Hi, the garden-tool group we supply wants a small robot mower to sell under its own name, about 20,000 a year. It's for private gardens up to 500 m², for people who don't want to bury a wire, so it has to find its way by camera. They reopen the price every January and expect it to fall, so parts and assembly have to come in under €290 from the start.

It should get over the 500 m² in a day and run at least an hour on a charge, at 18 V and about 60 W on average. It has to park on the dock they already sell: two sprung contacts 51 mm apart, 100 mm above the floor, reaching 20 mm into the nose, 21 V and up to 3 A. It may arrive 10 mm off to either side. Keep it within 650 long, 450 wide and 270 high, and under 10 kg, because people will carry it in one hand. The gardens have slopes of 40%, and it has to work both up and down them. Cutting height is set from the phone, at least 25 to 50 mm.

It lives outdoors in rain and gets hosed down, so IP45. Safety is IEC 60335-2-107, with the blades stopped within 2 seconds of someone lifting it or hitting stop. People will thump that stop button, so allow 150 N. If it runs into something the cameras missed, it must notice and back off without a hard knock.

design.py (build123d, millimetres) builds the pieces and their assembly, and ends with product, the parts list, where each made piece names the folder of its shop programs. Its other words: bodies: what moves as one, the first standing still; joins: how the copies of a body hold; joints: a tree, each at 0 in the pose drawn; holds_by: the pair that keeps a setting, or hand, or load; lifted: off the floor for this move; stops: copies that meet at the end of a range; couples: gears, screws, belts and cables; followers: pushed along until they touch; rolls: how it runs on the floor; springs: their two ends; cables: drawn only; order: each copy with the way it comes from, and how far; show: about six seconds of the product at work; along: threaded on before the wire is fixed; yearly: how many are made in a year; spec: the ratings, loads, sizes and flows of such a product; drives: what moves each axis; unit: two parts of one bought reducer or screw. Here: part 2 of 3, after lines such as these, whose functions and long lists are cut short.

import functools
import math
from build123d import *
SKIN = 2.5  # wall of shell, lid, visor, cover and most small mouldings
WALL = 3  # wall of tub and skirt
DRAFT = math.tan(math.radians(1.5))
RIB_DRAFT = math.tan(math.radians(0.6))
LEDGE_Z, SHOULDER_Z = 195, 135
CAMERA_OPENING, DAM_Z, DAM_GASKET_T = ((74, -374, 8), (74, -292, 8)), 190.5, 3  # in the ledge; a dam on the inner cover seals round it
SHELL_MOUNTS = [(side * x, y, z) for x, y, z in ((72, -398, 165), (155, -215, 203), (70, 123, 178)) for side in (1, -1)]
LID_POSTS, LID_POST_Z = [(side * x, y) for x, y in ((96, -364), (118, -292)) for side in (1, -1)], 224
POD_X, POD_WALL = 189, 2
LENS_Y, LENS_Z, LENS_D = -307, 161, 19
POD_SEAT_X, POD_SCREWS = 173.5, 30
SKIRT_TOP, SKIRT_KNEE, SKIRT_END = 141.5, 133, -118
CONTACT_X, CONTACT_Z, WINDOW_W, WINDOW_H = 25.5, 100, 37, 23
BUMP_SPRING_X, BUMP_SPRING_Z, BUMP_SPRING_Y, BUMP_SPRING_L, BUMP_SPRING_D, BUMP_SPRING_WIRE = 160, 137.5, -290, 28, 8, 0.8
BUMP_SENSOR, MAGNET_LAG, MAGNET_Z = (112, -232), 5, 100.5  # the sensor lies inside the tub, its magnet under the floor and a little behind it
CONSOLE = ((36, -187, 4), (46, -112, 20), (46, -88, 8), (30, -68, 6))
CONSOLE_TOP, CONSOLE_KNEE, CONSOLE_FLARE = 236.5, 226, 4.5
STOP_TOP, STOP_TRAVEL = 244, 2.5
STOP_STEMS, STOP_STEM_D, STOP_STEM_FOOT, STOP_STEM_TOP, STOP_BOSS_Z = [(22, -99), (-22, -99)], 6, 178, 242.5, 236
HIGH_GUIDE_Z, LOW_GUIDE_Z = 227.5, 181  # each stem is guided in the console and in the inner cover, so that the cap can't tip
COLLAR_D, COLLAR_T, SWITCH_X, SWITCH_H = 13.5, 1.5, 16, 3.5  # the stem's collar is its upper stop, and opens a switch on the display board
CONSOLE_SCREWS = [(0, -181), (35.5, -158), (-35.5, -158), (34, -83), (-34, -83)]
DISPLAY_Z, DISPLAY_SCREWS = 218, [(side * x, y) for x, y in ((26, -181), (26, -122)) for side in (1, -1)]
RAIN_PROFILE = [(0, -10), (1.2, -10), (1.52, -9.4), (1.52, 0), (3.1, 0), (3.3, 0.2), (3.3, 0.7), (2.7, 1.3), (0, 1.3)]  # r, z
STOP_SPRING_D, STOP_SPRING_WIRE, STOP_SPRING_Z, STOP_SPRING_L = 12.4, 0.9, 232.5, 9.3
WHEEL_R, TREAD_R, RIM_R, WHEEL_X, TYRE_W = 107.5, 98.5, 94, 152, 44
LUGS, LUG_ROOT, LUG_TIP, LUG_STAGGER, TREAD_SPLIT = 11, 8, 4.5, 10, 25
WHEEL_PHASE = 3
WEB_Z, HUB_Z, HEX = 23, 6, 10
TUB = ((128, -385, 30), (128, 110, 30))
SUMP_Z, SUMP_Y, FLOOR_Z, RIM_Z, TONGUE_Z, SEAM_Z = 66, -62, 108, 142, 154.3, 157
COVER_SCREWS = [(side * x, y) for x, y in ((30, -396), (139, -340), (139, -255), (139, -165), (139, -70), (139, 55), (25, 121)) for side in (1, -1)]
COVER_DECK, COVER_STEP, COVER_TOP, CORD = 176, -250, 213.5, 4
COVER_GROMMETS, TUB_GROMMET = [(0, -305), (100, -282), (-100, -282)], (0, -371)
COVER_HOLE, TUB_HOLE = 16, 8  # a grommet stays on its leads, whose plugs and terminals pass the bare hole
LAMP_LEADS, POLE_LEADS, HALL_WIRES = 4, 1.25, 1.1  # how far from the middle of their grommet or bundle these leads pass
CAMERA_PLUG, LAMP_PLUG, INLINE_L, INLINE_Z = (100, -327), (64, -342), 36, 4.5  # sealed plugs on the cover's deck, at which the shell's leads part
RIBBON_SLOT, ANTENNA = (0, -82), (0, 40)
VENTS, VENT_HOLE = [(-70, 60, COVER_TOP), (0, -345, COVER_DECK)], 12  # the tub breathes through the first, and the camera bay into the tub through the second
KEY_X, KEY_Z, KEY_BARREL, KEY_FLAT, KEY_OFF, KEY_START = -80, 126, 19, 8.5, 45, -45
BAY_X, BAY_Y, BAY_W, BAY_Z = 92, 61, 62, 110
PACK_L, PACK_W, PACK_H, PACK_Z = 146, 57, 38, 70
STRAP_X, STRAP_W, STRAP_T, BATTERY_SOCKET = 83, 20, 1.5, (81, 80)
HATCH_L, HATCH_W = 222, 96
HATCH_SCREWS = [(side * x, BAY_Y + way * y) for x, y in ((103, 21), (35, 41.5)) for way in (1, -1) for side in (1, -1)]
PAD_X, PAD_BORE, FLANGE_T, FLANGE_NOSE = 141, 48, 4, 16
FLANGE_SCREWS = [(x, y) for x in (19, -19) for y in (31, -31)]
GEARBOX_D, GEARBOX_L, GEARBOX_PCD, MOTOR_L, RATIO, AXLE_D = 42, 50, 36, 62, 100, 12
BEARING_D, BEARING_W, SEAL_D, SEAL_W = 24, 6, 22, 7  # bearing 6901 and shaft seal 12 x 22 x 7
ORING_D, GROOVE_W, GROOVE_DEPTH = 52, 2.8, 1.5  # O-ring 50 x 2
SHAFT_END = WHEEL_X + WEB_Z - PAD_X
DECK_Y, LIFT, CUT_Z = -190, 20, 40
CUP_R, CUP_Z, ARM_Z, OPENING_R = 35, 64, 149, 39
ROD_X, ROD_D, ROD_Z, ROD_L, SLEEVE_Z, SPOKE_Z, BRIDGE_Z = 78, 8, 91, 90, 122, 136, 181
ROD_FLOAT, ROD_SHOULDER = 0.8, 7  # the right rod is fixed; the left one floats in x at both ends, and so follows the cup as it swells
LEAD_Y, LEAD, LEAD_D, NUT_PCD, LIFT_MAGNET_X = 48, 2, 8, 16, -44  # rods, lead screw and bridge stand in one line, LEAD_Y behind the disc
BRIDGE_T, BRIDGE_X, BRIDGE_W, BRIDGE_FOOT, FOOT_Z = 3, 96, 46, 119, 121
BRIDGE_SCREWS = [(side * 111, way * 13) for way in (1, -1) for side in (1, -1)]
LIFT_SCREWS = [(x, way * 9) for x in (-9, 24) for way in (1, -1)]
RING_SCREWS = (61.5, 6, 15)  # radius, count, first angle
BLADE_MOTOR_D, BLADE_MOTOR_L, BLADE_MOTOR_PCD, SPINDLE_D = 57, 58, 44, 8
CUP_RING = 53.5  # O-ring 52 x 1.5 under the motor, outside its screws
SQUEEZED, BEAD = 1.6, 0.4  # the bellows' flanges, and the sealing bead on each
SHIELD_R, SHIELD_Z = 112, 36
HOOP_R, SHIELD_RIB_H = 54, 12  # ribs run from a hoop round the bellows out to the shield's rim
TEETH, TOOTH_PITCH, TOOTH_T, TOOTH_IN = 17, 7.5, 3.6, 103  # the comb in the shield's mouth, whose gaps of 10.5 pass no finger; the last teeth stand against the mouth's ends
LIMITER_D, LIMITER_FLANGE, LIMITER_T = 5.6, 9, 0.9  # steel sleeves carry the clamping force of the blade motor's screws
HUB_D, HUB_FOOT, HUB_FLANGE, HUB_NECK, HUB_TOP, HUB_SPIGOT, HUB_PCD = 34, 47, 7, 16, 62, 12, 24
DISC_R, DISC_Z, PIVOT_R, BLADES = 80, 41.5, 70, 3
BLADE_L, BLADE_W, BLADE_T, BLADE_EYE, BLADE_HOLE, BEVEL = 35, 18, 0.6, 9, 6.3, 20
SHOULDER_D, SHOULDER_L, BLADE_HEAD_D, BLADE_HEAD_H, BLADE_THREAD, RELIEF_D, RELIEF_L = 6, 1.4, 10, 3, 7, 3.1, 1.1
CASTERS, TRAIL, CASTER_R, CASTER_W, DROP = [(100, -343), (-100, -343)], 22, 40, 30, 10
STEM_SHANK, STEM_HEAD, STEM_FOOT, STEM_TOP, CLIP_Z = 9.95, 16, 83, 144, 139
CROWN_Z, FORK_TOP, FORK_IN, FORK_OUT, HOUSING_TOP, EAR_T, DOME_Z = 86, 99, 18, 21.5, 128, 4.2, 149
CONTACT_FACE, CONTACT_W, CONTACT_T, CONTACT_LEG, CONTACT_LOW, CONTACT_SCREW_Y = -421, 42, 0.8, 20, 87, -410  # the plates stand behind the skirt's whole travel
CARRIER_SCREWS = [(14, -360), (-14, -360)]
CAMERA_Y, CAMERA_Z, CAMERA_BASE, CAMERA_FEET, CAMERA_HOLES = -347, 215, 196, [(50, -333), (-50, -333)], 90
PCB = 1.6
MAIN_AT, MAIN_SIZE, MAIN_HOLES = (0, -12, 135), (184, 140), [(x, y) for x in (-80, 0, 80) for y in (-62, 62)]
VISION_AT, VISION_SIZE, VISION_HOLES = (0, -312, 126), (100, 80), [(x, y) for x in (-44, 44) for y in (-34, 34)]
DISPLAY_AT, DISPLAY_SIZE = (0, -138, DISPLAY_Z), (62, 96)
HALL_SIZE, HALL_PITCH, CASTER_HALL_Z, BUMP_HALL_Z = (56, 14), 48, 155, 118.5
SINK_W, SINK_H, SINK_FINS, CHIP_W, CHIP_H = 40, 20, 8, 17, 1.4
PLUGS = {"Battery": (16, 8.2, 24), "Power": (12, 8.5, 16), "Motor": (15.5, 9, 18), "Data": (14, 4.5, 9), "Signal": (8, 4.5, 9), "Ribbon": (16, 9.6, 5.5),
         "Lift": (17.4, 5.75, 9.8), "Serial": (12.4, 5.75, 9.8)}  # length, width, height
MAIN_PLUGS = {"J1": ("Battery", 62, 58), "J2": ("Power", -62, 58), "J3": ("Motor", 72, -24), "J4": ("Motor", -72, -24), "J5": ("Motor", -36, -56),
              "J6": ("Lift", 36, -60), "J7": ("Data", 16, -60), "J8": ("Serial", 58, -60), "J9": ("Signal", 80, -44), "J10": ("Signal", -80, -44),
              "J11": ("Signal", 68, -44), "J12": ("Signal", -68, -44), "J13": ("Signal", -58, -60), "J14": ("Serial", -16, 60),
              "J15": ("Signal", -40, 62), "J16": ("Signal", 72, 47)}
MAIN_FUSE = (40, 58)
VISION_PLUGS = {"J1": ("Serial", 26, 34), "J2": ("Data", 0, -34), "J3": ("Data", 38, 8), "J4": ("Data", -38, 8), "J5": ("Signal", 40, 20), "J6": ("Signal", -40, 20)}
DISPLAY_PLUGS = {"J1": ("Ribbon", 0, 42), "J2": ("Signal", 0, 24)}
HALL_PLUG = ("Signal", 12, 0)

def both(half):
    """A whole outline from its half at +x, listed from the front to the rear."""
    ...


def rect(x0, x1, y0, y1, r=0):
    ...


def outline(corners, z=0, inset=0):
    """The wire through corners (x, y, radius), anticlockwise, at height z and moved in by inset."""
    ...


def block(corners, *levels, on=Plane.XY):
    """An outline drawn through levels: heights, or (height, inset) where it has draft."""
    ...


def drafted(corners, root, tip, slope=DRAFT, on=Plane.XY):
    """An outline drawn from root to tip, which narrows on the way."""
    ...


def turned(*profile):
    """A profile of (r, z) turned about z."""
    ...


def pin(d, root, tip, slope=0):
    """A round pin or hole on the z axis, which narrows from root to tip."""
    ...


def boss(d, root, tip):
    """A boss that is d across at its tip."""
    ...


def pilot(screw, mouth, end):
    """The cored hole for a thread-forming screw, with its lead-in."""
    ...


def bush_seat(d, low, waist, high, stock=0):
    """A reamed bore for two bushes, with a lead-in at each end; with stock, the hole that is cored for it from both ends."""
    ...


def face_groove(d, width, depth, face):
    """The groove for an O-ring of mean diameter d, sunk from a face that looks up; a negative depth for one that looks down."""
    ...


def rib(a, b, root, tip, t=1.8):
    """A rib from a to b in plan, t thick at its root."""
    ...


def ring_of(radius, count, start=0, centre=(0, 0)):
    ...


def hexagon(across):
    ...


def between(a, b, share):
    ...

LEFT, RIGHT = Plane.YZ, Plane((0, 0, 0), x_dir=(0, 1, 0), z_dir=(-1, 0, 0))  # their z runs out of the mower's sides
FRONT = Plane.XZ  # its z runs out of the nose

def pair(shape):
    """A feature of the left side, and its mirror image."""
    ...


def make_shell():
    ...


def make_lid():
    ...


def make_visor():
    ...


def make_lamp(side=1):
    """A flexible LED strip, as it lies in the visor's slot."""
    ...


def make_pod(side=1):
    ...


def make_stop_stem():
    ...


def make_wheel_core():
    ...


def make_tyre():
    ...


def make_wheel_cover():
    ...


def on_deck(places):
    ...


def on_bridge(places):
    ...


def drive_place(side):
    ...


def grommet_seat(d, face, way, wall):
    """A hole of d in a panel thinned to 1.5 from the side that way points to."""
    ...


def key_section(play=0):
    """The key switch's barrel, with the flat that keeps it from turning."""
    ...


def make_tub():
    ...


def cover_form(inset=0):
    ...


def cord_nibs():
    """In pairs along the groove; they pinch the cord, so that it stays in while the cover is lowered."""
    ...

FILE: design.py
def make_cover():
    top, r = SEAM_Z + SKIN, STOP_STEM_D / 2 + 0.2
    with BuildPart() as cover:
        add(block(both(TUB), (SEAM_Z - 7, -3.3), (SEAM_Z, -3.5), (top, -3.4)))
        add(block(both(TUB), (SEAM_Z - 8, -1.15), (SEAM_Z, -1)), mode=Mode.SUBTRACT)  # with the dome's foot, the groove for the cord
        add(cover_form())
        add(cord_nibs())
        add(block(both(CAMERA_OPENING), (COVER_DECK - 1, -4.1), (DAM_Z, -3.9)).cut(block(both(CAMERA_OPENING), (COVER_DECK - 1, -1.9), (DAM_Z, -2.1))))
        lugs = [(x, y, 0 if abs(x) > 100 else 90, math.copysign(1, x if abs(x) > 100 else y)) for x, y in COVER_SCREWS]
        add([Location((x, y, 0), angle + 90 * (1 - way)) * block(((-9, -6, 0), (6, -6, 5.5), (6, 6, 5.5), (-9, 6, 0)), SEAM_Z, (top - 0.1, 0.05)) for x, y, angle, way in lugs])
        add(cover_form(SKIN), mode=Mode.SUBTRACT)
        add([rib((-121, y), (121, y), COVER_TOP - 1, COVER_TOP - 12, 1.6) for y in (-226, -40, 84)])
        add([rib((-121.5, y), (121.5, y), COVER_TOP - 1, COVER_TOP - 26, 2) for y in (STOP_STEMS[0][1], -66)])  # these carry a blow on the stop button
        add([rib((x, y), (x, -66), COVER_TOP - 1, COVER_TOP - 22, 1.8) for x, y in STOP_STEMS])
        with Locations(*STOP_STEMS):  # funnels that end in the lower guides of the stop button's stems
            add(turned((0, COVER_TOP - 1), (r + 3.7, COVER_TOP - 1), (r + 3.1, LOW_GUIDE_Z + 4), (r + 2, LOW_GUIDE_Z), (0, LOW_GUIDE_Z)))
            add(turned((0, COVER_TOP), (r + 1.7, COVER_TOP), (r + 1.1, LOW_GUIDE_Z + 5.5), (r, LOW_GUIDE_Z + 3), (r, LOW_GUIDE_Z), (0, LOW_GUIDE_Z)), mode=Mode.SUBTRACT)
        add([Pos(x, y) * boss(7.2, COVER_DECK - 1, CAMERA_BASE) for x, y in CAMERA_FEET])
        holes = [Pos(x, y) * pilot(3.5, CAMERA_BASE, COVER_DECK) for x, y in CAMERA_FEET]
        holes += [Pos(x, y) * pin(4.6, SEAM_Z - 1, top + 1) for x, y in COVER_SCREWS]
        holes += [Pos(x, y) * pin(3.2, COVER_TOP - 3, COVER_TOP + 1) for x, y in CONSOLE_SCREWS]
        holes += [Pos(x, y) * grommet_seat(COVER_HOLE, COVER_DECK, -1, SKIN) for x, y in COVER_GROMMETS]
        holes += [Pos(*RIBBON_SLOT) * block(rect(-10, 10, -4, 4, 2), COVER_TOP - 3, COVER_TOP + 1)]
        holes += [Pos(x, y) * pin(VENT_HOLE, z - 3, z + 1) for x, y, z in VENTS]
        add(holes, mode=Mode.SUBTRACT)
    return cover.part


def make_cord():
    """The sponge cord, which is squeezed by a third between the floor of the cover's groove and the tub's tongue."""
    with BuildPart() as cord:
        path = outline(both(TUB), (SEAM_Z + TONGUE_Z) / 2, 1.5)
        add(Solid.sweep(Face(Wire.make_circle(CORD / 2, Plane(path @ 0, z_dir=path % 0))), path))
    return cord.part


def console_gasket_edges():
    return [(both(CONSOLE), -CONSOLE_FLARE - 1.9), (both(CONSOLE), -CONSOLE_FLARE + 2.6)]


def hatch_gasket_edges():
    bay = rect(-BAY_X, BAY_X, BAY_Y - BAY_W / 2, BAY_Y + BAY_W / 2, 5)
    return [(bay, -6), (bay, -0.5)]


def dam_gasket_edges():
    return [(both(CAMERA_OPENING), -6.5), (both(CAMERA_OPENING), -0.5)]


def gasket(edges, thickness):
    with BuildPart() as part:
        extrude(Face(outline(edges[0][0], 0, edges[0][1]), [outline(edges[1][0], 0, edges[1][1])]), thickness, dir=(0, 0, 1))
    return part.part


def make_console_gasket():
    return gasket(console_gasket_edges(), 1.5)


def make_hatch_gasket():
    return gasket(hatch_gasket_edges(), 2)


def make_dam_gasket():
    return gasket(dam_gasket_edges(), DAM_GASKET_T)


def make_hatch():
    top = SUMP_Z - 1.4
    edge = rect(-HATCH_L / 2, HATCH_L / 2, BAY_Y - HATCH_W / 2, BAY_Y + HATCH_W / 2, 14)
    with BuildPart() as hatch:
        add(drafted(edge, top, top - 7))
        add(block(edge, (top - 8, 2), (top - SKIN, 2.3)), mode=Mode.SUBTRACT)
        add([rib((x, BAY_Y - HATCH_W / 2 + 1), (x, BAY_Y + HATCH_W / 2 - 1), top - 1, top - 6, 1.6) for x in (-92, -46, 0, 46, 92)])
        with Locations(*HATCH_SCREWS):  # stops that set the gasket's squeeze
            add(boss(8, top - 1, SUMP_Z))
            add(pin(4.6, top - 4, SUMP_Z + 1), mode=Mode.SUBTRACT)
    return hatch.part


def make_strap():
    with BuildPart() as strap:
        with BuildSketch():
            RectangleRounded(2 * STRAP_X + 12, STRAP_W, 3)
            with GridLocations(2 * STRAP_X, 0, 2, 1):
                Circle(4.6 / 2, mode=Mode.SUBTRACT)
        extrude(amount=STRAP_T)
    return strap.part


def make_pad():
    with BuildPart() as pad:
        with BuildSketch():
            RectangleRounded(PACK_L - 6, PACK_W - 17, 4)
        extrude(amount=3)
    return pad.part


def make_battery():
    """Ten 18650 cells, five in series by two, between three frames and under their protection board."""
    with BuildPart() as pack:
        with Locations(*[(x, y, z) for x in (-35, 35) for y, z in ((-18.6, 10.5), (0, 10.5), (18.6, 10.5), (-9.3, 26.6), (9.3, 26.6))]):
            Cylinder(9.1, 66, rotation=(0, 90, 0))
        with Locations(*[(x, 0, PACK_H / 2) for x in (-PACK_L / 2 + 4, 0, PACK_L / 2 - 4)]):
            Box(8, PACK_W, PACK_H)
        add(block(rect(8.1 - PACK_L / 2, PACK_L, 22.5, PACK_W), 24, PACK_H + 1), mode=Mode.SUBTRACT)  # the way of its leads
        with Locations((0, 0, PACK_H - 0.8)):
            Box(PACK_L - 8, PACK_W - 14, 1.6)
    return pack.part


def carrier_outline():
    x0, x1, front = CONTACT_X - CONTACT_W / 2, CONTACT_X + CONTACT_W / 2, CONTACT_FACE + CONTACT_T
    return both(((x0, -406, 0), (x0, front, 0), (x1, front, 0), (x1, -392, 3), (25, -386, 3), (25, -350, 6)))


def make_contact_carrier():
    with BuildPart() as carrier:
        add(block(carrier_outline(), (CONTACT_LOW, 0.2), (FLOOR_Z - 1, 0), (FLOOR_Z, 0.6)))
        add(block(carrier_outline(), (CONTACT_LOW + SKIN, SKIN + 0.2), (FLOOR_Z + 1, SKIN)), mode=Mode.SUBTRACT)
        with Locations((CONTACT_X, CONTACT_SCREW_Y), (-CONTACT_X, CONTACT_SCREW_Y)):
            add(boss(7.2, CONTACT_LOW + 1, FLOOR_Z))
            add(pilot(3.5, FLOOR_Z, CONTACT_LOW + SKIN), mode=Mode.SUBTRACT)
        with Locations(*CARRIER_SCREWS):
            add(boss(12, CONTACT_LOW + 1, FLOOR_Z))
            add([boss(7.6, CONTACT_LOW - 1, FLOOR_Z - SKIN), pin(3.9, FLOOR_Z - 3, FLOOR_Z + 1)], mode=Mode.SUBTRACT)
        with Locations((0, -398)):  # drain
            add(pin(4, CONTACT_LOW - 1, CONTACT_LOW + 4), mode=Mode.SUBTRACT)
    return carrier.part


def folded(points, thickness, radius, y0, y1):
    """Sheet that follows points (x, z) along its underside, with inside bend radius, from y0 to y1."""
    ways = [(Vector(*b) - Vector(*a)).normalized() for a, b in zip(points, points[1:])]
    normals = [Vector(-way.Y, way.X) for way in ways]
    lifts = [normals[0], *((a + b) / (1 + a.dot(b)) for a, b in zip(normals, normals[1:])), normals[-1]]
    turns = [0, *(a.cross(b).Z for a, b in zip(ways, ways[1:])), 0]
    under = [(x, z, turn and radius + thickness * (turn > 0)) for (x, z), turn in zip(points, turns)]
    over = [(x + thickness * lift.X, z + thickness * lift.Y, turn and radius + thickness * (turn < 0)) for (x, z), lift, turn in zip(points, lifts, turns)]
    return block(under + over[::-1], -y1, -y0, on=FRONT)


def make_contact():
    """Its leg lies on z = 0 from x = 0 back; the face hangs down in front."""
    with BuildPart() as contact:
        add(folded([(-CONTACT_LEG, 0), (0, 0), (0, CONTACT_LOW - FLOOR_Z)], CONTACT_T, CONTACT_T, -CONTACT_W / 2, CONTACT_W / 2))
        with Locations((CONTACT_FACE + CONTACT_T - CONTACT_SCREW_Y, 0)):
            Cylinder(3.9 / 2, 4, mode=Mode.SUBTRACT)
    return contact.part


def make_camera_bracket():
    """Its foot lies on z = 0 from x = 0 back; the camera hangs on the upright's front."""
    foot_y = CAMERA_Y + 2
    with BuildPart() as bracket:
        add(folded([(-24, 0), (2, 0), (2, CAMERA_Z + 11 - CAMERA_BASE)], 2, 2, -58, 58))
        with Locations(*[(foot_y - y, x) for x, y in CAMERA_FEET]):
            Cylinder(3.9 / 2, 6, mode=Mode.SUBTRACT)
        for y, d in ((CAMERA_HOLES / 2, 3.4), (-CAMERA_HOLES / 2, 3.4), (0, 10)):
            with Locations((1, y, CAMERA_Z - CAMERA_BASE)):
                Cylinder(d / 2, 6, rotation=(0, 90, 0), mode=Mode.SUBTRACT)
    return bracket.part


# ---------------------------------------------------------------- wheel drives
def flange_outline():
    return rect(-25.5, 25.5, -37.5, 37.5, 6.5)


def flange_form():
    return drafted(flange_outline(), 0, FLANGE_T, 0.05).fuse(pin(ORING_D + 8, 0, FLANGE_T, 0.05), turned((0, FLANGE_T), (15.2, FLANGE_T), (14.8, FLANGE_T + 0.2), (14.65, FLANGE_T + 0.7), (14.3, FLANGE_NOSE), (0, FLANGE_NOSE)))


def flange_holes():
    sealed = turned((0, 0), (2.8, 0), (2.75, 0.75), (1.7, 0.75), (1.65, FLANGE_T), (0, FLANGE_T))  # with a pocket for an O-ring 3 x 1
    return [face_groove(ORING_D, GROOVE_W, -GROOVE_DEPTH, 0), *(Pos(x, y) * boss(4.6, 0, FLANGE_T) for x, y in FLANGE_SCREWS), *(Pos(x, y) * sealed for x, y in ring_of(GEARBOX_PCD / 2, 4, 45))]


def flange_bore():
    """Seats of the gearbox's pilot, the bearing and the seal."""
    step, r = 2 + BEARING_W, BEARING_D / 2  # 24 J7: the outer ring is pushed in, and held between the step and the pilot
    return [(r + 0.4, 0), (r, 0.4), (r, step), (SEAL_D / 2, step), (SEAL_D / 2, FLANGE_NOSE)]


def make_drive_flange():
    with BuildPart() as flange:
        add(flange_form())
        add(flange_holes() + [turned((0, 0), *flange_bore(), (0, FLANGE_NOSE))], mode=Mode.SUBTRACT)
    return flange.part


def make_gearbox():
    r = GEARBOX_D / 2
    with BuildPart() as gearbox:
        add(turned((6.1, 0), (9.5, 0), (9.5, 2), (BEARING_D / 2 - 0.3, 2), (BEARING_D / 2 - 0.02, 1.7), (BEARING_D / 2 - 0.02, 0), (r, 0), (r, -GEARBOX_L), (6, -GEARBOX_L), (6, 3 - GEARBOX_L),
                   (r - 4, 3 - GEARBOX_L), (r - 4, -11), (6.1, -11)))
        with PolarLocations(GEARBOX_PCD / 2, 4, 45):
            add(pin(3, 0, -8), mode=Mode.SUBTRACT)
    return gearbox.part


def make_output_shaft():
    shoulder, r = WHEEL_X + HUB_Z - PAD_X - 0.5, (AXLE_D + 0.005) / 2  # 12 k5
    with BuildPart() as shaft:
        add(turned((0, -22), (16, -22), (16, -11.1), (r, -11.1), (r, shoulder), (0, shoulder)))
        add(block(hexagon(HEX), shoulder, SHAFT_END - 0.4, (SHAFT_END, 0.3)))
        add(pin(6, SHAFT_END, SHAFT_END - 12), mode=Mode.SUBTRACT)
    return shaft.part


def make_wheel_stator():
    r, back = GEARBOX_D / 2, -GEARBOX_L - MOTOR_L
    with BuildPart() as stator:
        add(turned((2.55, -GEARBOX_L), (r, -GEARBOX_L), (r, -GEARBOX_L - 6), (r - 0.5, -GEARBOX_L - 6), (r - 0.5, back + 12), (r, back + 12), (r, back + 1), (r - 1, back), (0, back),
                   (0, back + 4), (2.55, back + 4), (2.55, back + 11), (11, back + 11), (11, -GEARBOX_L - 7), (2.55, -GEARBOX_L - 7)))
    return stator.part


def make_wheel_rotor():
    back = -GEARBOX_L - MOTOR_L
    with BuildPart() as rotor:
        add(turned((0, back + 4.1), (2.5, back + 4.1), (2.5, back + 12), (10.5, back + 12), (10.5, -GEARBOX_L - 8), (2.5, -GEARBOX_L - 8), (2.5, 4 - GEARBOX_L), (4.5, 4 - GEARBOX_L), (4.5, -22.5), (0, -22.5)))
    return rotor.part


# ---------------------------------------------------------------- cutting deck and lift
def cup_form(inset=0):
    return turned((0, CUP_Z + inset), (CUP_R - inset, CUP_Z + inset), (CUP_R + 1.5 - inset, ARM_Z + inset), (0, ARM_Z + inset))


def make_cup(stock=0):
    under, sleeve_top = ARM_Z - WALL, BRIDGE_Z - LIFT - 1
    arms = both(((18, -42, 30), (ROD_X + 10, LEAD_Y - 8, 8), (ROD_X + 10, LEAD_Y + 16, 8)))
    spoke = [between((0, 0), (ROD_X, LEAD_Y), r / math.hypot(ROD_X, LEAD_Y)) for r in (CUP_R, math.hypot(ROD_X, LEAD_Y) - 6)]
    with BuildPart() as cup:
        add([cup_form(), block(arms, (under, 0.1), ARM_Z)])
        with Locations((ROD_X, LEAD_Y), (-ROD_X, LEAD_Y)):
            add([boss(15, under + 1, SLEEVE_Z), boss(15, under + 1, sleeve_top)])
            add(bush_seat(10, SLEEVE_Z, ARM_Z, sleeve_top, stock), mode=Mode.SUBTRACT)
        add(pair(rib(*spoke, under + 1, SPOKE_Z, 2.4)) + pair(rib((NUT_PCD / 2, CUP_R - 1), (NUT_PCD / 2, LEAD_Y + 13), under + 1, under - 4, 2.2)))
        add(rib((-ROD_X, LEAD_Y + 13), (ROD_X, LEAD_Y + 13), under + 1, under - 4.5, 2.4))
        add(cup_form(WALL), mode=Mode.SUBTRACT)
        add(face_groove(CUP_RING, 2, 1.15, CUP_Z + WALL), mode=Mode.SUBTRACT)
        with Locations(*ring_of(NUT_PCD / 2, 2, 0, (0, LEAD_Y))):
            add(boss(5.4, under + 1, under - 5))
            add(pilot(2.9, ARM_Z, under - 5), mode=Mode.SUBTRACT)
        with Locations((LIFT_MAGNET_X, LEAD_Y)):
            add(boss(12.5, ARM_Z - 1, ARM_Z + 4))
            add(pin(8.1, ARM_Z + 1, ARM_Z + 5), mode=Mode.SUBTRACT)
        holes = [Pos(x, y) * pin(LIMITER_D + 0.2, CUP_Z - 1, CUP_Z + 4) for x, y in ring_of(BLADE_MOTOR_PCD / 2, 4, 45)]
        add(holes + [pin(22.2, CUP_Z - 1, CUP_Z + 4), Pos(0, LEAD_Y) * pin(10.4, under - 6, ARM_Z + 1)], mode=Mode.SUBTRACT)
    return cup.part


def make_blade_stator():
    r, face = BLADE_MOTOR_D / 2, CUP_Z + WALL
    top = face + BLADE_MOTOR_L
    with BuildPart() as stator:
        add(turned((4.05, face - 2), (11, face - 2), (11, face), (r, face), (r, face + 10), (r - 0.6, face + 10), (r - 0.6, top - 12), (r, top - 12), (r, top - 1), (r - 1, top), (0, top),
                   (0, top - 4), (4.05, top - 4), (4.05, top - 11), (15, top - 11), (15, face + 10), (4.05, face + 10)))
        with PolarLocations(BLADE_MOTOR_PCD / 2, 4, 45):
            add(pin(4, face, face + 10), mode=Mode.SUBTRACT)
    return stator.part


def make_blade_rotor():
    face, r = CUP_Z + WALL, SPINDLE_D / 2
    top = face + BLADE_MOTOR_L
    with BuildPart() as rotor:
        add(turned((0, HUB_FOOT - 2), (r - 0.5, HUB_FOOT - 2), (r, HUB_FOOT - 1.5), (r, face + 11), (14.5, face + 11), (14.5, top - 12), (r, top - 12), (r, top - 4.1), (0, top - 4.1)))
        add(block(rect(-r - 1, -r + 0.5, -r, r), HUB_FOOT + 1, HUB_FOOT + HUB_FLANGE + 2), mode=Mode.SUBTRACT)  # flat for the set screw
    return rotor.part


def hub_profile():
    flange = HUB_FOOT + HUB_FLANGE
    return [(HUB_NECK / 2, HUB_TOP), (HUB_NECK / 2, flange), (HUB_D / 2, flange), (HUB_D / 2, HUB_FOOT),
            (HUB_SPIGOT / 2, HUB_FOOT), (HUB_SPIGOT / 2, HUB_FOOT - SKIN + 0.8), (HUB_SPIGOT / 2 - 0.8, HUB_FOOT - SKIN)]


def make_hub():
    with BuildPart() as hub:
        add(turned((SPINDLE_D / 2, HUB_TOP), *hub_profile(), (SPINDLE_D / 2, HUB_FOOT - SKIN)))
        with PolarLocations(HUB_PCD / 2, 3):
            add(pin(4, HUB_FOOT, HUB_FOOT + HUB_FLANGE), mode=Mode.SUBTRACT)
        add(RIGHT.location * Pos(0, -HUB_FOOT - HUB_FLANGE / 2) * pin(4, 0, HUB_D), mode=Mode.SUBTRACT)
    return hub.part

def make_disc():
    low = HUB_FOOT - SKIN
    with BuildPart() as disc:
        add(turned((HUB_SPIGOT / 2 + 0.1, low), (25, low), (37, DISC_Z), (DISC_R - 1, DISC_Z), (DISC_R, DISC_Z + 1), (DISC_R - 0.15, DISC_Z + 7), (DISC_R - 2.2, DISC_Z + 7), (DISC_R - 2.4, DISC_Z + SKIN),
                   (37.4, DISC_Z + SKIN), (25.4, HUB_FOOT), (HUB_SPIGOT / 2 + 0.1, HUB_FOOT)))
        with PolarLocations(0, 2 * BLADES, 30):
            add(rib((24, 0), (DISC_R - 1.5, 0), low + 0.5, HUB_FOOT + 1, 1.8).fuse(block(rect(33, DISC_R - 1.5, -0.9, 0.9), DISC_Z + 1.5, low + 0.5)))
        with PolarLocations(PIVOT_R, BLADES):
            add(boss(10, DISC_Z + 1, DISC_Z + 9))
            add([pin(5, DISC_Z, DISC_Z + 6), pin(4.4, DISC_Z + 5, DISC_Z + 10)], mode=Mode.SUBTRACT)
        with PolarLocations(HUB_PCD / 2, 3):
            add(pin(4.4, low - 1, HUB_FOOT + 1), mode=Mode.SUBTRACT)
    return disc.part


def make_blade():
    land = BLADE_T / math.tan(math.radians(BEVEL))
    with BuildPart() as blade:
        with BuildSketch():
            with Locations((BLADE_L / 2 - BLADE_EYE, 0)):
                RectangleRounded(BLADE_L, BLADE_W, 1)
            Circle(BLADE_HOLE / 2, mode=Mode.SUBTRACT)
        extrude(amount=BLADE_T)
        with BuildSketch(Plane.YZ):  # both long edges are ground
            Polygon((-BLADE_W / 2, 0), (BLADE_W / 2, 0), (BLADE_W / 2 - land, BLADE_T), (land - BLADE_W / 2, BLADE_T), align=None)
        extrude(amount=BLADE_L, both=True, mode=Mode.INTERSECT)
    return blade.part


def blade_screw_profile(shank, relief):
    """The shoulder bears at z = 0, and the thread points down."""
    top, r = SHOULDER_L + BLADE_HEAD_H, BLADE_HEAD_D / 2
    neck = [(shank / 2, -RELIEF_L), (relief / 2, -RELIEF_L)] if relief < shank else []
    return [(0, -BLADE_THREAD), (1.5, -BLADE_THREAD), (shank / 2, 0.5 - BLADE_THREAD), *neck, (relief / 2, 0), (SHOULDER_D / 2, 0), (SHOULDER_D / 2, SHOULDER_L),
            (r - 0.3, SHOULDER_L), (r, SHOULDER_L + 0.3), (r, top - 1.2), (r - 1.2, top), (0, top)]


def make_blade_screw():
    with BuildPart() as screw:
        add(turned(*blade_screw_profile(4, RELIEF_D)))
        add(block(hexagon(3), SHOULDER_L + 1, SHOULDER_L + BLADE_HEAD_H), mode=Mode.SUBTRACT)
    return screw.part


def shield_form(inset=0):
    top = CUP_Z - SQUEEZED - inset
    return turned((0, SHIELD_Z - inset), (SHIELD_R - inset, SHIELD_Z - inset), (SHIELD_R - 0.6 - inset, top - 8 + 0.6 * inset), (SHIELD_R - 8.6 - 0.4 * inset, top), (0, top))


def shield_mouth():
    """The front is cut back to a comb, so that the grass stands up to the blades."""
    return block([(-130, SHIELD_Z - 5, 0), (-52, SHIELD_Z - 5, 0), (-66, SHIELD_Z + 15, 0), (-130, SHIELD_Z + 15, 0)], -130, 130, on=LEFT)


def make_shield():
    top = CUP_Z - SQUEEZED
    crest = top + SHIELD_RIB_H
    brace = rib((HOOP_R, 0), (SHIELD_R - 1.2, 0), top - 8, crest, 2)
    hoop = turned((HOOP_R - 1, top - 1), (HOOP_R + 1, top - 1), (HOOP_R + 0.85, crest), (HOOP_R - 0.85, crest))
    with BuildPart() as shield:
        add(shield_form())
        with PolarLocations(0, 12, 15):
            add(brace)
        with PolarLocations(0, 3, -120, 90):  # three more over the comb, which meets what passes under the bumper
            add(brace)
        add(hoop & drafted(rect(-SHIELD_R, SHIELD_R, -SHIELD_R, 18), top - 1, crest + 1))  # open at the rear, where it drains
        add([shield_form(SKIN), shield_mouth()], mode=Mode.SUBTRACT)
        with PolarLocations(0, TEETH, -90 - TOOTH_PITCH * (TEETH - 1) / 2, TOOTH_PITCH * TEETH):
            add(rib((TOOTH_IN, 0), (SHIELD_R - 0.8, 0), top, SHIELD_Z, TOOTH_T) & shield_form(0.3))
        add(pin(55.4, top - 1, CUP_Z, 0.05))  # sets the squeeze of the bellows
        add([pin(HUB_D + 1, top - 4, CUP_Z + 1, -RIB_DRAFT), *(Pos(x, y) * pin(LIMITER_D - 0.08, top - 4, CUP_Z + 1) for x, y in ring_of(BLADE_MOTOR_PCD / 2, 4, 45))], mode=Mode.SUBTRACT)
    return shield.part


def bellows_folds(out):
    return [(48 - 8.5 * (k % 2) + out, CUP_Z + 4 + 5.4 * k) for k in range(7)]


def make_bellows():
    low, high = CUP_Z - SQUEEZED, FLOOR_Z - SQUEEZED
    bead = lambda r, z: [(r + 0.9, z), (r + 0.3, z + BEAD), (r - 0.3, z + BEAD), (r - 0.9, z)]
    with BuildPart() as bellows:
        add(turned((28.2, low), (39.5, low), *bellows_folds(1.1), (43.4, high - 1.8), (43.4, high), (57, high), (57, FLOOR_Z), *bead(54, FLOOR_Z), (42, FLOOR_Z), (42, high - 2.4),
                   *bellows_folds(-1.1)[::-1], (38.5, CUP_Z), *bead(31.5, CUP_Z), (28.2, CUP_Z)))
    return bellows.part


def make_bellows_ring():
    top = FLOOR_Z - SQUEEZED
    with BuildPart() as ring:
        add(turned((50.5, top), (68, top), (67.9, top - 6), (66, top - 6), (65.9, top - SKIN), (52.6, top - SKIN), (52.5, top - 6), (50.6, top - 6)))
        with PolarLocations(*RING_SCREWS):
            add(boss(7.4, top - 1, FLOOR_Z))
            add(boss(3.9, top - 3, FLOOR_Z + 1), mode=Mode.SUBTRACT)
    return ring.part


def bridge_holes():
    """x, y and diameter of the holes in its top: the right rod's screw, lead screw, lift motor, Hall window and standoffs."""
    return [(-ROD_X, 0, 5.3), (0, 0, 10), *((x, y, 3.4) for x, y in LIFT_SCREWS), (LIFT_MAGNET_X, 0, 12), *((LIFT_MAGNET_X + way * HALL_PITCH / 2, 0, 4.2) for way in (1, -1))]


def rod_slot():
    """The left rod's shoulder screw slides in it."""
    r = ROD_SHOULDER / 2 + 0.05
    return rect(ROD_X - ROD_FLOAT - r, ROD_X + ROD_FLOAT + r, -r, r, r - 0.3)


def make_bridge():
    line = [(-BRIDGE_FOOT, FOOT_Z), (-BRIDGE_X, FOOT_Z), (-BRIDGE_X, BRIDGE_Z), (BRIDGE_X, BRIDGE_Z), (BRIDGE_X, FOOT_Z), (BRIDGE_FOOT, FOOT_Z)]
    with BuildPart() as bridge:
        add(folded(line, BRIDGE_T, BRIDGE_T, -BRIDGE_W / 2, BRIDGE_W / 2))
        add([Pos(x, y) * pin(d, BRIDGE_Z - 1, BRIDGE_Z + 4) for x, y, d in bridge_holes()] + [Pos(x, y) * pin(4.6, FOOT_Z - 1, FOOT_Z + 4) for x, y in BRIDGE_SCREWS], mode=Mode.SUBTRACT)
        add(block(rod_slot(), BRIDGE_Z - 1, BRIDGE_Z + 4), mode=Mode.SUBTRACT)
    return bridge.part


def make_lift_motor():
    """Worm gearbox, motor can and encoder; its face lies on z = 0 round the lead screw."""
    with BuildPart() as motor:
        add([block(rect(-15, 31, -16, 16, 3), 0, 24), LEFT.location * Pos(4, 12.4) * turned((0, 30), (12.2, 30), (12.2, 62), (10, 62), (10, 70), (0, 70))])
        add([turned((0, 0), (4.05, 0), (4.05, 8), (11, 8), (11, 16), (4.05, 16), (4.05, 21), (0, 21)), *(Pos(x, y) * pin(3, 0, 7) for x, y in LIFT_SCREWS)], mode=Mode.SUBTRACT)
    return motor.part


def make_lead_screw():
    tip, r = FLOOR_Z + 7 - BRIDGE_Z - BRIDGE_T, LEAD_D / 2
    with BuildPart() as screw:
        add(turned((0, tip), (r - 1, tip), (r, tip + 1), (r, 8.05), (10.5, 8.05), (10.5, 15.95), (r, 15.95), (r, 20.5), (0, 20.5)))
    return screw.part


def make_lead_nut():
    with BuildPart() as nut:
        add(turned((4.05, 3.5), (11, 3.5), (11, 0), (5.1, 0), (5.1, -11.5), (4.05, -11.5)))
        with PolarLocations(NUT_PCD / 2, 4):
            add(pin(3.4, 0, 4), mode=Mode.SUBTRACT)
    return nut.part


# ---------------------------------------------------------------- casters
def make_caster_housing(stock=0):
    foot, ear = FORK_TOP + 1, HALL_PITCH / 2
    with BuildPart() as housing:
        add(drafted(((-6, -ear - 7, 5), (6, -ear - 7, 5), (16, 0, 14), (6, ear + 7, 5), (-6, ear + 7, 5), (-16, 0, 14)), FLOOR_Z, FLOOR_Z - EAR_T))
        add([boss(17.6, FLOOR_Z - 1, foot), boss(17.6, FLOOR_Z - 1, HOUSING_TOP), pin(22.7, FLOOR_Z - 1, FLOOR_Z + 1.5, 0.1)])
        add(bush_seat(12, foot, (foot + HOUSING_TOP) / 2, HOUSING_TOP, stock), mode=Mode.SUBTRACT)
        with GridLocations(0, HALL_PITCH, 1, 2):
            add(boss(4.6, FLOOR_Z - EAR_T - 1, FLOOR_Z + 1), mode=Mode.SUBTRACT)
    return housing.part


def stem_profile(grooved=True):
    r, head = STEM_SHANK / 2, STEM_HEAD / 2
    groove = [(r, CLIP_Z), (4, CLIP_Z), (4, CLIP_Z + 1.05), (r, CLIP_Z + 1.05)] if grooved else []
    return [(0, STEM_FOOT), (head - 0.6, STEM_FOOT), (head, STEM_FOOT + 0.6), (head, CROWN_Z - 0.4), (head - 0.4, CROWN_Z), (r, CROWN_Z), *groove, (r, STEM_TOP - 0.8), (r - 0.5, STEM_TOP), (0, STEM_TOP)]


def make_caster_stem():
    with BuildPart() as stem:
        add(turned(*stem_profile()))
    return stem.part


def axle_pin(reach):
    """The axle's hole in the left leg, with its lead-in."""
    return LEFT.location * Pos(TRAIL, CASTER_R) * turned((0, FORK_IN - 2), (3.1, FORK_IN - 2), (3.1, FORK_OUT - 0.5), (3.7, FORK_OUT + 0.1), (3.7, reach), (0, reach))


def make_caster_fork():
    top, low = CROWN_Z + 4, CASTER_R - 10
    lean = lambda z: (z - CASTER_R) * 0.009
    with BuildPart() as fork:
        add(block([(FORK_IN - lean(low), low, 0), (FORK_OUT + lean(low), low, 0), (FORK_OUT + lean(top), top, 0), (-FORK_OUT - lean(top), top, 0), (-FORK_OUT - lean(low), low, 0), (lean(low) - FORK_IN, low, 0),
                   (lean(CROWN_Z) - FORK_IN, CROWN_Z, 2), (FORK_IN - lean(CROWN_Z), CROWN_Z, 2)], -40, 20, on=FRONT))
        add(block([(-14, top, 0), (-13.8, CROWN_Z - 4, 0), (TRAIL - 6, low, 10), (TRAIL + 10, low, 9), (TRAIL + 12, top, 0)], -30, 30, on=LEFT), mode=Mode.INTERSECT)
        add(boss(17, top - 1, FORK_TOP))
        for end in ((19, 29), (-19, 29), (19, -10), (-19, -10)):  # gussets from the boss to the corners
            add(Rot(0, 0, math.degrees(math.atan2(end[1], end[0]))) * (drafted(rect(6, math.hypot(*end), -1.2, 1.2), top - 1, FORK_TOP, RIB_DRAFT) & turned((0, top - 1), (math.hypot(*end), top - 1), (math.hypot(*end), top + 0.5), (8, FORK_TOP - 1.5), (0, FORK_TOP - 1.5))))
        add(Pos(0, HALL_PITCH / 2) * boss(9, CROWN_Z - 1, top + 1), mode=Mode.SUBTRACT)  # lets the driver reach the housing's rear screw
        add(block([(-FORK_IN - 1.5, low - 1, 0), (FORK_IN + 1.5, low - 1, 0), (FORK_IN - 0.2, low + 4.5, 0), (0.2 - FORK_IN, low + 4.5, 0)], -50, 20, on=FRONT), mode=Mode.SUBTRACT)  # leads the wheel in
        waist = (CROWN_Z + FORK_TOP) / 2
        add([boss(STEM_SHANK - 0.09, CROWN_Z - 1, waist), boss(STEM_SHANK - 0.09, FORK_TOP + 1, waist), *pair(axle_pin(30))], mode=Mode.SUBTRACT)
    return fork.part


def make_caster_wheel():
    """Each bearing is pressed in past a ring that keeps it."""
    w, r = CASTER_W / 2, CASTER_R
    half = [(8.4, 0), (8.6, w - 7), (9.455, w - 7), (9.52, w - 1), (9.25, w - 0.6), (9.7, w), (12.2, w), (12.4, 1.5), (r - 4, 1.5), (r - 3.8, w), (r - 2, w), (r - 0.8, w - 3), (r - 0.1, w - 8), (r, 0)]
    with BuildPart() as wheel:
        add(turned(*half, *[(x, -z) for x, z in half[-2:0:-1]]))
        with PolarLocations(0, 6):
            add([rib((11, 0), (r - 3, 0), 0, way * (w - 3), 1.8) for way in (1, -1)])
    return wheel.part


# ---------------------------------------------------------------- boards
def board(corners, holes, pins=()):
    with BuildPart() as part:
        add(block(corners, 0, PCB))
        with Locations(*holes):
            add(pin(3.2, 0, PCB), mode=Mode.SUBTRACT)
        for x, y, d in pins:
            add(Pos(x, y) * pin(d, 0, PCB), mode=Mode.SUBTRACT)
    return part.part


def board_edge(size):
    return rect(-size[0] / 2, size[0] / 2, -size[1] / 2, size[1] / 2, 3)


def display_edge():
    w, l = DISPLAY_SIZE[0] / 2, DISPLAY_SIZE[1] / 2
    return ((-w, -l, 3), (-5, -l, 1), (-5, 9 - l, 2), (5, 9 - l, 2), (5, -l, 1), (w, -l, 3), (w, l, 3), (-w, l, 3))


DISPLAY_HOLES = [(x, y - DISPLAY_AT[1]) for x, y in DISPLAY_SCREWS]
STEM_HOLES = [(x, y - DISPLAY_AT[1], STOP_STEM_D + 0.8) for x, y in STOP_STEMS]
HALL_HOLES = [(HALL_PITCH / 2, 0), (-HALL_PITCH / 2, 0)]


def make_main_board():
    (_, bx, by), (_, dx, dy), (fx, fy) = MAIN_PLUGS["J1"], MAIN_PLUGS["J2"], MAIN_FUSE
    pins = [(bx + 3.6 * k, by, 4.5) for k in (-1, 1)] + [(dx + 3.96 * k, dy + 0.55, 1.7) for k in (-1, 0, 1)]  # XT60 and JST VH
    pins += [(fx + 4.96 * i, fy + 1.7 * j, 1.78) for i in (-1, 1) for j in (-1, 1)]  # holder of a mini blade fuse
    return board(board_edge(MAIN_SIZE), MAIN_HOLES, pins)


def make_vision_board():
    return board(board_edge(VISION_SIZE), VISION_HOLES)


def make_display_board():
    return board(display_edge(), DISPLAY_HOLES, STEM_HOLES)


def make_hall_board():
    return board(board_edge(HALL_SIZE), HALL_HOLES)


def sink_section():
    pitch = (SINK_W - 1.5) / (SINK_FINS - 1)
    gaps = [p for k in range(SINK_FINS - 1) for x in [SINK_W / 2 - 1.5 - k * pitch] for p in ((x, SINK_H), (x, 3), (x - pitch + 1.5, 3), (x - pitch + 1.5, SINK_H))]
    return [(-SINK_W / 2, 0), (SINK_W / 2, 0), (SINK_W / 2, SINK_H), *gaps, (-SINK_W / 2, SINK_H)]


def make_heat_sink():
    with BuildPart() as sink:
        with BuildSketch(Plane.YZ):
            Polygon(*sink_section(), align=None)
        extrude(amount=SINK_W / 2, both=True)
    return sink.part


# ---------------------------------------------------------------- standard parts and bought units
def built(*solids, less=()):
    with BuildPart() as part:
        add(list(solids))
        if less:
            add(list(less), mode=Mode.SUBTRACT)
    return part.part


def tube(bore, d, length):
    return built(turned((bore / 2, 0), (d / 2, 0), (d / 2, length), (bore / 2, length)))


def tapping_screw(d, length):
    r, h = 0.95 * d, 0.83 * d
    recess = [block(rect(-a * d, a * d, -b * d, b * d), 0.45 * h, h) for a, b in ((0.45, 0.1), (0.1, 0.45))]
    return built(turned((0, -length), (0.1 * d, -length), (d / 2, 0.8 * d - length), (d / 2, 0), (r, 0), (r, 0.58 * h), (0.62 * d, h), (0, h)), less=recess)


def socket_screw(d, length, head_d, head_h, key, crown):
    """ISO 4762 or, with a small crown, ISO 7380."""
    top = [(head_d / 2, 0.9 * head_h)] if crown > 0.8 else [(head_d / 2, 0.15 * head_h), (0.43 * head_d, 0.5 * head_h)]
    body = turned((0, -length), (0.39 * d, -length), (d / 2, 0.12 * d - length), (d / 2, 0), (head_d / 2, 0), *top, (crown * head_d / 2, head_h), (0, head_h))
    return built(body, less=[block(hexagon(key), 0.42 * head_h, head_h)])


def make_set_screw():
    return built(turned((0, -10), (1.55, -10), (2, -9.5), (2, 0), (0, 0)), less=[block(hexagon(2), -2, 0)])


def make_lock_nut():
    return built(block(hexagon(10), 0, 5.2), pin(9.4, 5, 7, 0.35), less=[pin(6, 0, 7)])


def make_clip():
    return built(pin(16, 0, 1), less=[pin(8, 0, 1), block(((2.2, -3.3, 0), (9, -4.8, 0), (9, 4.8, 0), (2.2, 3.3, 0)), 0, 1)])


def bush(bore, play=0):
    """A flanged plain bush, 10 long and 0.06 tight in a reamed bore; the flange's underside lies on z = 0."""
    flange, r, inside = {8: 7.5, 10: 9}[bore], bore / 2 + 1.03, (bore + play) / 2
    return built(turned((inside, -9), (bore / 2 + 0.55, -9), (r, -8.2), (r, 0), (flange, 0), (flange, 1), (inside + 0.3, 1), (inside, 0.7)))


def top_hat(bore, d, length, flange, thickness):
    """A flanged sleeve; the flange's underside lies on z = 0, and the sleeve points down."""
    b, r, f = bore / 2, d / 2, flange / 2
    return built(turned((b, -length), (r - 0.2, -length), (r, 0.5 - length), (r, 0), (f, 0), (f, thickness - 0.3), (f - 0.3, thickness), (b + 0.3, thickness), (b, thickness - 0.3)))


def make_shoulder_screw():
    """DIN 923; its shoulder bears at z = 0, and is 0.1 longer than the bridge is thick."""
    r, head = ROD_SHOULDER / 2, BRIDGE_T + 0.1
    body = turned((0, -7), (2, -7), (2.5, -6.4), (2.5, 0), (r, 0), (r, head), (5.5, head), (5.5, head + 2.3), (5.1, head + 2.7), (0, head + 2.7))
    return built(body, less=[block(rect(-6, 6, -0.6, 0.6), head + 1.4, head + 3)])


def o_ring(bore, cord):
    with BuildPart() as ring:
        Torus((bore + cord) / 2, cord / 2)
    return ring.part


def make_shaft_seal():
    """The main lip faces the bearing and the dust lip the wheel; the room between them is packed with grease"""
    r, h = AXLE_D / 2, (SEAL_D - AXLE_D) / 2
    case = [(r + a * h, b * SEAL_W) for a, b in ((0.93, 0), (1, 0.1), (1, 0.9), (0.93, 1), (0.76, 1), (0.72, 0.95), (0.72, 0.28))]
    lip = [(r + a * SEAL_W, b * SEAL_W) for a, b in ((0.3, 0.28), (0.25, 0.42), (0.4, 0.62), (0.36, 0.88), (0.23, 0.95), (0, 0.72), (0.205, 0.28))]
    dust_lip = [(r + a * SEAL_W, b * SEAL_W) for a, b in ((0.21, 0.184), (0, 0.1), (0, 0.04), (0.22, 0.02), (0.22, 0))]
    return built(turned(*case, *lip, *dust_lip))


def blind_grommet(hole, *leads):
    """Its skin is pierced smaller than each lead (x, y, d), and is drawn as it is stretched round them."""
    r, (bore, lip, f) = hole / 2, {8: (2.5, 6, 1.8), 16: (6, 10.5, 2)}[hole]
    body = turned((0, f), (lip - 0.6, f), (lip, f - 0.6), (lip, 0), (r, 0), (r, -1.5), (lip, -1.5), (lip, -0.9 - f), (lip - 0.6, -1.5 - f), (bore, -1.5 - f), (bore, f - 0.8), (0, f - 0.8))
    return built(body, less=[Pos(x, y) * pin(d, 0, f) for x, y, d in leads])


def make_vent():
    return built(turned((0, 4), (7, 4), (8.5, 2.5), (8.5, 0), (6.02, 0), (6.02, -SKIN - 0.05), (6.35, -SKIN - 0.05), (5.7, -5), (4, -5), (4, 2), (0, 2)))


def make_guide_rod():
    r = ROD_D / 2
    return built(turned((0, 0), (r - 0.5, 0), (r, 1.6), (r, ROD_L - 0.3), (r - 0.3, ROD_L), (0, ROD_L)), less=[pin(5, ROD_L, ROD_L - 10)])


def make_ring_terminal():
    return built(pin(7, 0, 0.6), block(rect(-1.6, 1.6, 2.5, 7), 0, 0.6), block(rect(-1.6, 1.6, 6, 12), 0, 3), less=[pin(3.7, 0, 1)])


def make_stereo_camera():
    """Its back lies on z = 0; two lenses and a fill light look along z."""
    lenses = [Pos(x, 0) * turned((0, 19), (d / 2, 19), (d / 2, top), (d / 2 - 1.5, top), (0, top - 0.8)) for x, d, top in ((40, 16, 25), (-40, 16, 25), (0, 10, 22))]
    return built(block(rect(-60, 60, -11, 11, 5), 0, 20), *lenses, less=[Pos(way * CAMERA_HOLES / 2, 0) * pin(3, 0, 8) for way in (1, -1)])


def make_side_camera():
    """Its flange lies behind z = 0, and the lens looks along z."""
    reach = POD_X - POD_SEAT_X - 2
    lens = turned((0, -1), (7.6, -1), (7.6, reach), (5, reach), (5, reach - 0.5), (0, reach + 0.6))
    return built(block(rect(-21, 21, -11, 11, 8), -2, 0), block(rect(-10, 10, -10, 10, 3), -11, -1), lens, less=[Pos(way * POD_SCREWS / 2, 0) * pin(3.2, -2, 0) for way in (1, -1)])


def plug(kind):
    """A keyed board socket with its plug in it."""
    length, width, height = PLUGS[kind]
    key = block(rect(-length / 5, length / 5, width / 2 - 1.2, width / 2), 0.4 * height, 0.9 * height)
    return built(block(rect(-length / 2, length / 2, -width / 2, width / 2), 0, 0.6 * height), block(rect(0.6 - length / 2, length / 2 - 0.6, 0.6 - width / 2, width / 2 - 1), 0.5 * height, height), key)


def make_battery_socket():
    """The panel socket with its plug in it; two sprung barbs catch behind the bay's roof."""
    barb = block([(3.5, WALL + 0.05, 0), (4.7, WALL + 0.05, 0), (4.7, WALL + 0.6, 0), (4.1, 8, 0), (3.5, 8, 0)], -3, 3, on=FRONT)
    return built(block(rect(-4.1, 4.1, -7.9, 7.9, 1), -1, 9), block(rect(-5.5, 5.5, -9.5, 9.5, 1), -2, 0), block(rect(-4, 4, -7.8, 7.8, 1), -16, -1), *pair(barb),
                 less=pair(block(rect(2.3, 3.2, -3.8, 3.8), 0, 9)) + [part for y in (-3.8, 3) for part in pair(block(rect(3, 5, y, y + 0.8), 0, 9))])


def make_inline_plug():
    """Plug and socket lie along y in their clip, whose foot is on z = 0."""
    end = INLINE_L / 2
    return built(FRONT.location * Pos(0, INLINE_Z) * turned((0, -end), (2.5, -end), (4, 6 - end), (4, end - 6), (2.5, end), (0, end)), block(rect(-5, 5, -7, 7, 1), 0, INLINE_Z + 1))


def make_key_switch():
    """The panel's face is z = 0; the bezel has its own seal."""
    return built(turned((0, 0), (11.5, 0), (11.5, 2), (10.5, 3), (0, 3)), key_section() & pin(40, -12, 0), pin(2 * KEY_FLAT - 0.4, -32, -11), less=[pin(12.2, -17, 3)])


def make_key():
    """The key in its lock barrel."""
    return built(pin(12, -16.9, 3), block(rect(-1, 1, -3.5, 3.5), 2, 9), block(rect(-10, 10, 8, 26, 6), -1.5, 1.5, on=LEFT), less=[LEFT.location * Pos(0, 21) * pin(4.5, -2, 2)])


def make_stop_switch():
    return built(block(rect(-2, 2, -2.5, 2.5), 0, SWITCH_H), less=[pin(1.7, 0.3, SWITCH_H)])


def make_stop_plunger():
    top = HIGH_GUIDE_Z - COLLAR_T - DISPLAY_Z - PCB
    return built(turned((0, STOP_TRAVEL + 0.6), (0.8, STOP_TRAVEL + 0.6), (0.8, top - 0.4), (0.4, top), (0, top)))


def make_rain_electrode():
    return built(turned(*RAIN_PROFILE))


# ---------------------------------------------------------------- where the pieces stand
SIDES = (1, -1)


def make_stop_spring():
    return tube(STOP_SPRING_D - 2 * STOP_SPRING_WIRE, STOP_SPRING_D, STOP_SPRING_L)


def make_bumper_spring():
    return tube(BUMP_SPRING_D - 2 * BUMP_SPRING_WIRE, BUMP_SPRING_D, BUMP_SPRING_L)


def above(places, z):
    """Upright at height z: a screw here is driven from above."""
    return [Location((x, y, z)) for x, y in places]


def below(places, z):
    return [Location((x, y, z), (180, 0, 0)) for x, y in places]


def sideways(side, x, y, z):
    """Its own z points to that side, and its own x to the rear."""
    return Location((x, y, z)) * (LEFT if side > 0 else RIGHT).location


def plugs_of(kind):
    boards = [(Location(MAIN_AT), MAIN_PLUGS), (Location(VISION_AT), VISION_PLUGS), (Location(DISPLAY_AT), DISPLAY_PLUGS), *((place, {"J1": HALL_PLUG}) for place in HALLS)]
    return [(k, ref, place * Pos(x, y, PCB)) for k, (place, table) in enumerate(boards) for ref, (name, x, y) in table.items() if name == kind]


HERE, DECK = Location(), Location((0, DECK_Y, 0))
DRIVES = [drive_place(side) for side in SIDES]
SHAFTS = [place * Rot(0, 0, turn) for place, turn in zip(DRIVES, (180 - WHEEL_PHASE, 180 / LUGS))]
WHEELS = [place * Pos(0, 0, WHEEL_X - PAD_X) for place in SHAFTS]
STEMS = above(CASTERS, 0)
AXLES = [sideways(1, x, y + TRAIL, CASTER_R) for x, y in CASTERS]
PIVOTS, RODS = on_deck(ring_of(PIVOT_R, BLADES)), on_bridge([(ROD_X, 0), (-ROD_X, 0)])
LEAD_AT = (0, DECK_Y + LEAD_Y)
BUMP_SENSORS = [(side * BUMP_SENSOR[0], BUMP_SENSOR[1]) for side in SIDES]
BUMP_MAGNETS = [(x, y + MAGNET_LAG) for x, y in BUMP_SENSORS]
STOP_SWITCHES = [(side * SWITCH_X, STOP_STEMS[0][1]) for side in SIDES]
INLINE_PLUGS = [(side * x, y) for x, y in (CAMERA_PLUG, LAMP_PLUG) for side in SIDES]
KEY = Location((KEY_X, TUB[1][1] - (RIM_Z - KEY_Z) * DRAFT, KEY_Z), (-90 - math.degrees(math.atan(DRAFT)), 0, 0))  # square to the wall
MOTOR_SCREWS = on_deck(ring_of(BLADE_MOTOR_PCD / 2, 4, 45))
HALLS = [*(Location((x, y, CASTER_HALL_Z), 90) for x, y in CASTERS), *(Location((x, y, BUMP_HALL_Z), 90) for x, y in BUMP_SENSORS), Location((LIFT_MAGNET_X, LEAD_AT[1], BRIDGE_Z + 6))]
CONTACT_SCREWS = [(side * CONTACT_X, CONTACT_SCREW_Y) for side in SIDES]
FLIP = Rot(180, 0, 0)

if __name__ == "__main__":
    tap = functools.cache(tapping_screw)
    wheel_core, tyre, wheel_cover, drive_flange = make_wheel_core(), make_tyre(), make_wheel_cover(), make_drive_flange()
    gearbox, output_shaft, wheel_stator, wheel_rotor = make_gearbox(), make_output_shaft(), make_wheel_stator(), make_wheel_rotor()
    caster_housing, caster_stem, caster_fork, caster_wheel = make_caster_housing(), make_caster_stem(), make_caster_fork(), make_caster_wheel()
    blade, blade_screw, contact, hall_board, side_camera = make_blade(), make_blade_screw(), make_contact(), make_hall_board(), make_side_camera()
    stop_spring, bumper_spring, rain_electrode, guide_rod = make_stop_spring(), make_bumper_spring(), make_rain_electrode(), make_guide_rod()
    shaft_seal, ring_terminal, lock_nut, clip = make_shaft_seal(), make_ring_terminal(), make_lock_nut(), make_clip()
    axle_inner, axle_outer, caster_inner, caster_outer = tube(AXLE_D, 15.8, BEARING_W), tube(16.4, BEARING_D, BEARING_W), tube(8, 11.5, 6), tube(12.1, 19, 6)
    rod_bush, stem_bush, flange_ring, stem_ring, magnet, bumper_magnet = bush(8, 0.05), bush(10), o_ring(50, 2), o_ring(STOP_STEM_D, 1.5), built(pin(8, 0, 3)), built(pin(10, 0, 5))
    stop_stem, stop_switch, stop_plunger, inline_plug = make_stop_stem(), make_stop_switch(), make_stop_plunger(), make_inline_plug()
    fork_spacer = top_hat(6.2, 8.005, 14, 11, FORK_IN - 14)  # 8 k5
    limiter = top_hat(4.3, LIMITER_D, SKIN + SQUEEZED + WALL, LIMITER_FLANGE, LIMITER_T)
    insert, standoff = built(pin(5, 0, -6), less=[pin(4, 0, -6)]), tube(3, 4.2, 6)
    wheel_washer, guide_washer, stop_shim, screw_ring, electrode_ring = tube(6.4, 18, 1.6), tube(5.3, 25, 1.5), tube(7, 13, 0.5), o_ring(3, 1), o_ring(3, 1.5)
    side_grommet, vent = blind_grommet(COVER_HOLE, (0, 0, 2.2)), make_vent()
    m3x6, m3x8, m4x16 = socket_screw(3, 6, 5.5, 3, 2.5, 0.9), socket_screw(3, 8, 5.5, 3, 2.5, 0.9), socket_screw(4, 16, 7, 4, 3, 0.9)
    m3x10, m4x8, m5x10 = socket_screw(3, 10, 5.5, 3, 2.5, 0.9), socket_screw(4, 8, 7.6, 2.2, 2.5, 0.55), socket_screw(5, 10, 9.5, 2.75, 3, 0.55)
    m6x12, m6x55 = socket_screw(6, 12, 10.5, 3.3, 4, 0.55), socket_screw(6, 55, 10.5, 3.3, 4, 0.55)
    plugs = {kind: plug(kind) for kind in PLUGS}
    shelf = SKIRT_TOP - WALL - 0.3
    assembly = Compound(children=[
        HERE * make_tub(),  # Tub-1
        HERE * make_cover(),  # Inner cover-1
        HERE * make_cord(),  # Cord seal-1
        *[p * tap(4.2, 13) for p in above(COVER_SCREWS, SEAM_Z + SKIN)],  # Cover screw
        Location((*COVER_GROMMETS[0], COVER_DECK)) * blind_grommet(COVER_HOLE, (0, 0, 4), (LAMP_LEADS, 0, 1.6), (-LAMP_LEADS, 0, 1.6)),  # Camera grommet-1
        *[p * side_grommet for p in above(COVER_GROMMETS[1:], COVER_DECK)],  # Side grommet
        Location((*TUB_GROMMET, FLOOR_Z)) * FLIP * blind_grommet(TUB_HOLE, (POLE_LEADS, 0, 2), (-POLE_LEADS, 0, 2)),  # Tub grommet-1
        *[p * inline_plug for p in above(INLINE_PLUGS, COVER_DECK)],  # Inline plug
        KEY * make_key_switch(),  # Key switch-1
        KEY * make_key(),  # Key-1

        KEY * Pos(0, 0, -WALL) * FLIP * built(block(hexagon(22), 0, 3), less=[pin(KEY_BARREL, 0, 3)]),  # Key switch nut-1
        *[Location(at) * vent for at in VENTS],  # Vent
        Location((*ANTENNA, COVER_TOP - SKIN - 13)) * built(block(rect(-24, 24, -24, 24, 10), (0, 2), 3, 13)),  # Satellite antenna-1
        HERE * make_shell(),  # Shell-1
        *[Location((x, y, z - SKIN)) * FLIP * tap(4.2, 16) for x, y, z in SHELL_MOUNTS],  # Shell screw
        Location((0, 0, LEDGE_Z - SKIN - DAM_GASKET_T)) * make_dam_gasket(),  # Dam gasket-1
        HERE * make_visor(),  # Visor-1
        HERE * make_lamp(),  # Left lamp-1
        HERE * make_lamp(-1),  # Right lamp-1
        HERE * make_lid(),  # Lid-1
        *[p * tap(4.2, 13) for p in below(LID_POSTS, LID_POST_Z - SKIN)],  # Lid screw
        HERE * make_pod(),  # Left pod-1
        HERE * make_pod(-1),  # Right pod-1
        *[sideways(s, s * POD_SEAT_X, LENS_Y, LENS_Z) * side_camera for s in SIDES],  # Side camera
        *[sideways(-s, s * (POD_SEAT_X - 2), LENS_Y + way * POD_SCREWS / 2, LENS_Z) * tap(2.9, 9.5) for s in SIDES for way in SIDES],  # Pod screw
        Location((0, CAMERA_Y + 2, CAMERA_BASE), -90) * make_camera_bracket(),  # Camera bracket-1
        Location((0, CAMERA_Y, CAMERA_Z), (90, 0, 0)) * make_stereo_camera(),  # Stereo camera-1
        *[Location((way * CAMERA_HOLES / 2, CAMERA_Y + 2, CAMERA_Z), (-90, 0, 0)) * m3x8 for way in SIDES],  # Camera screw
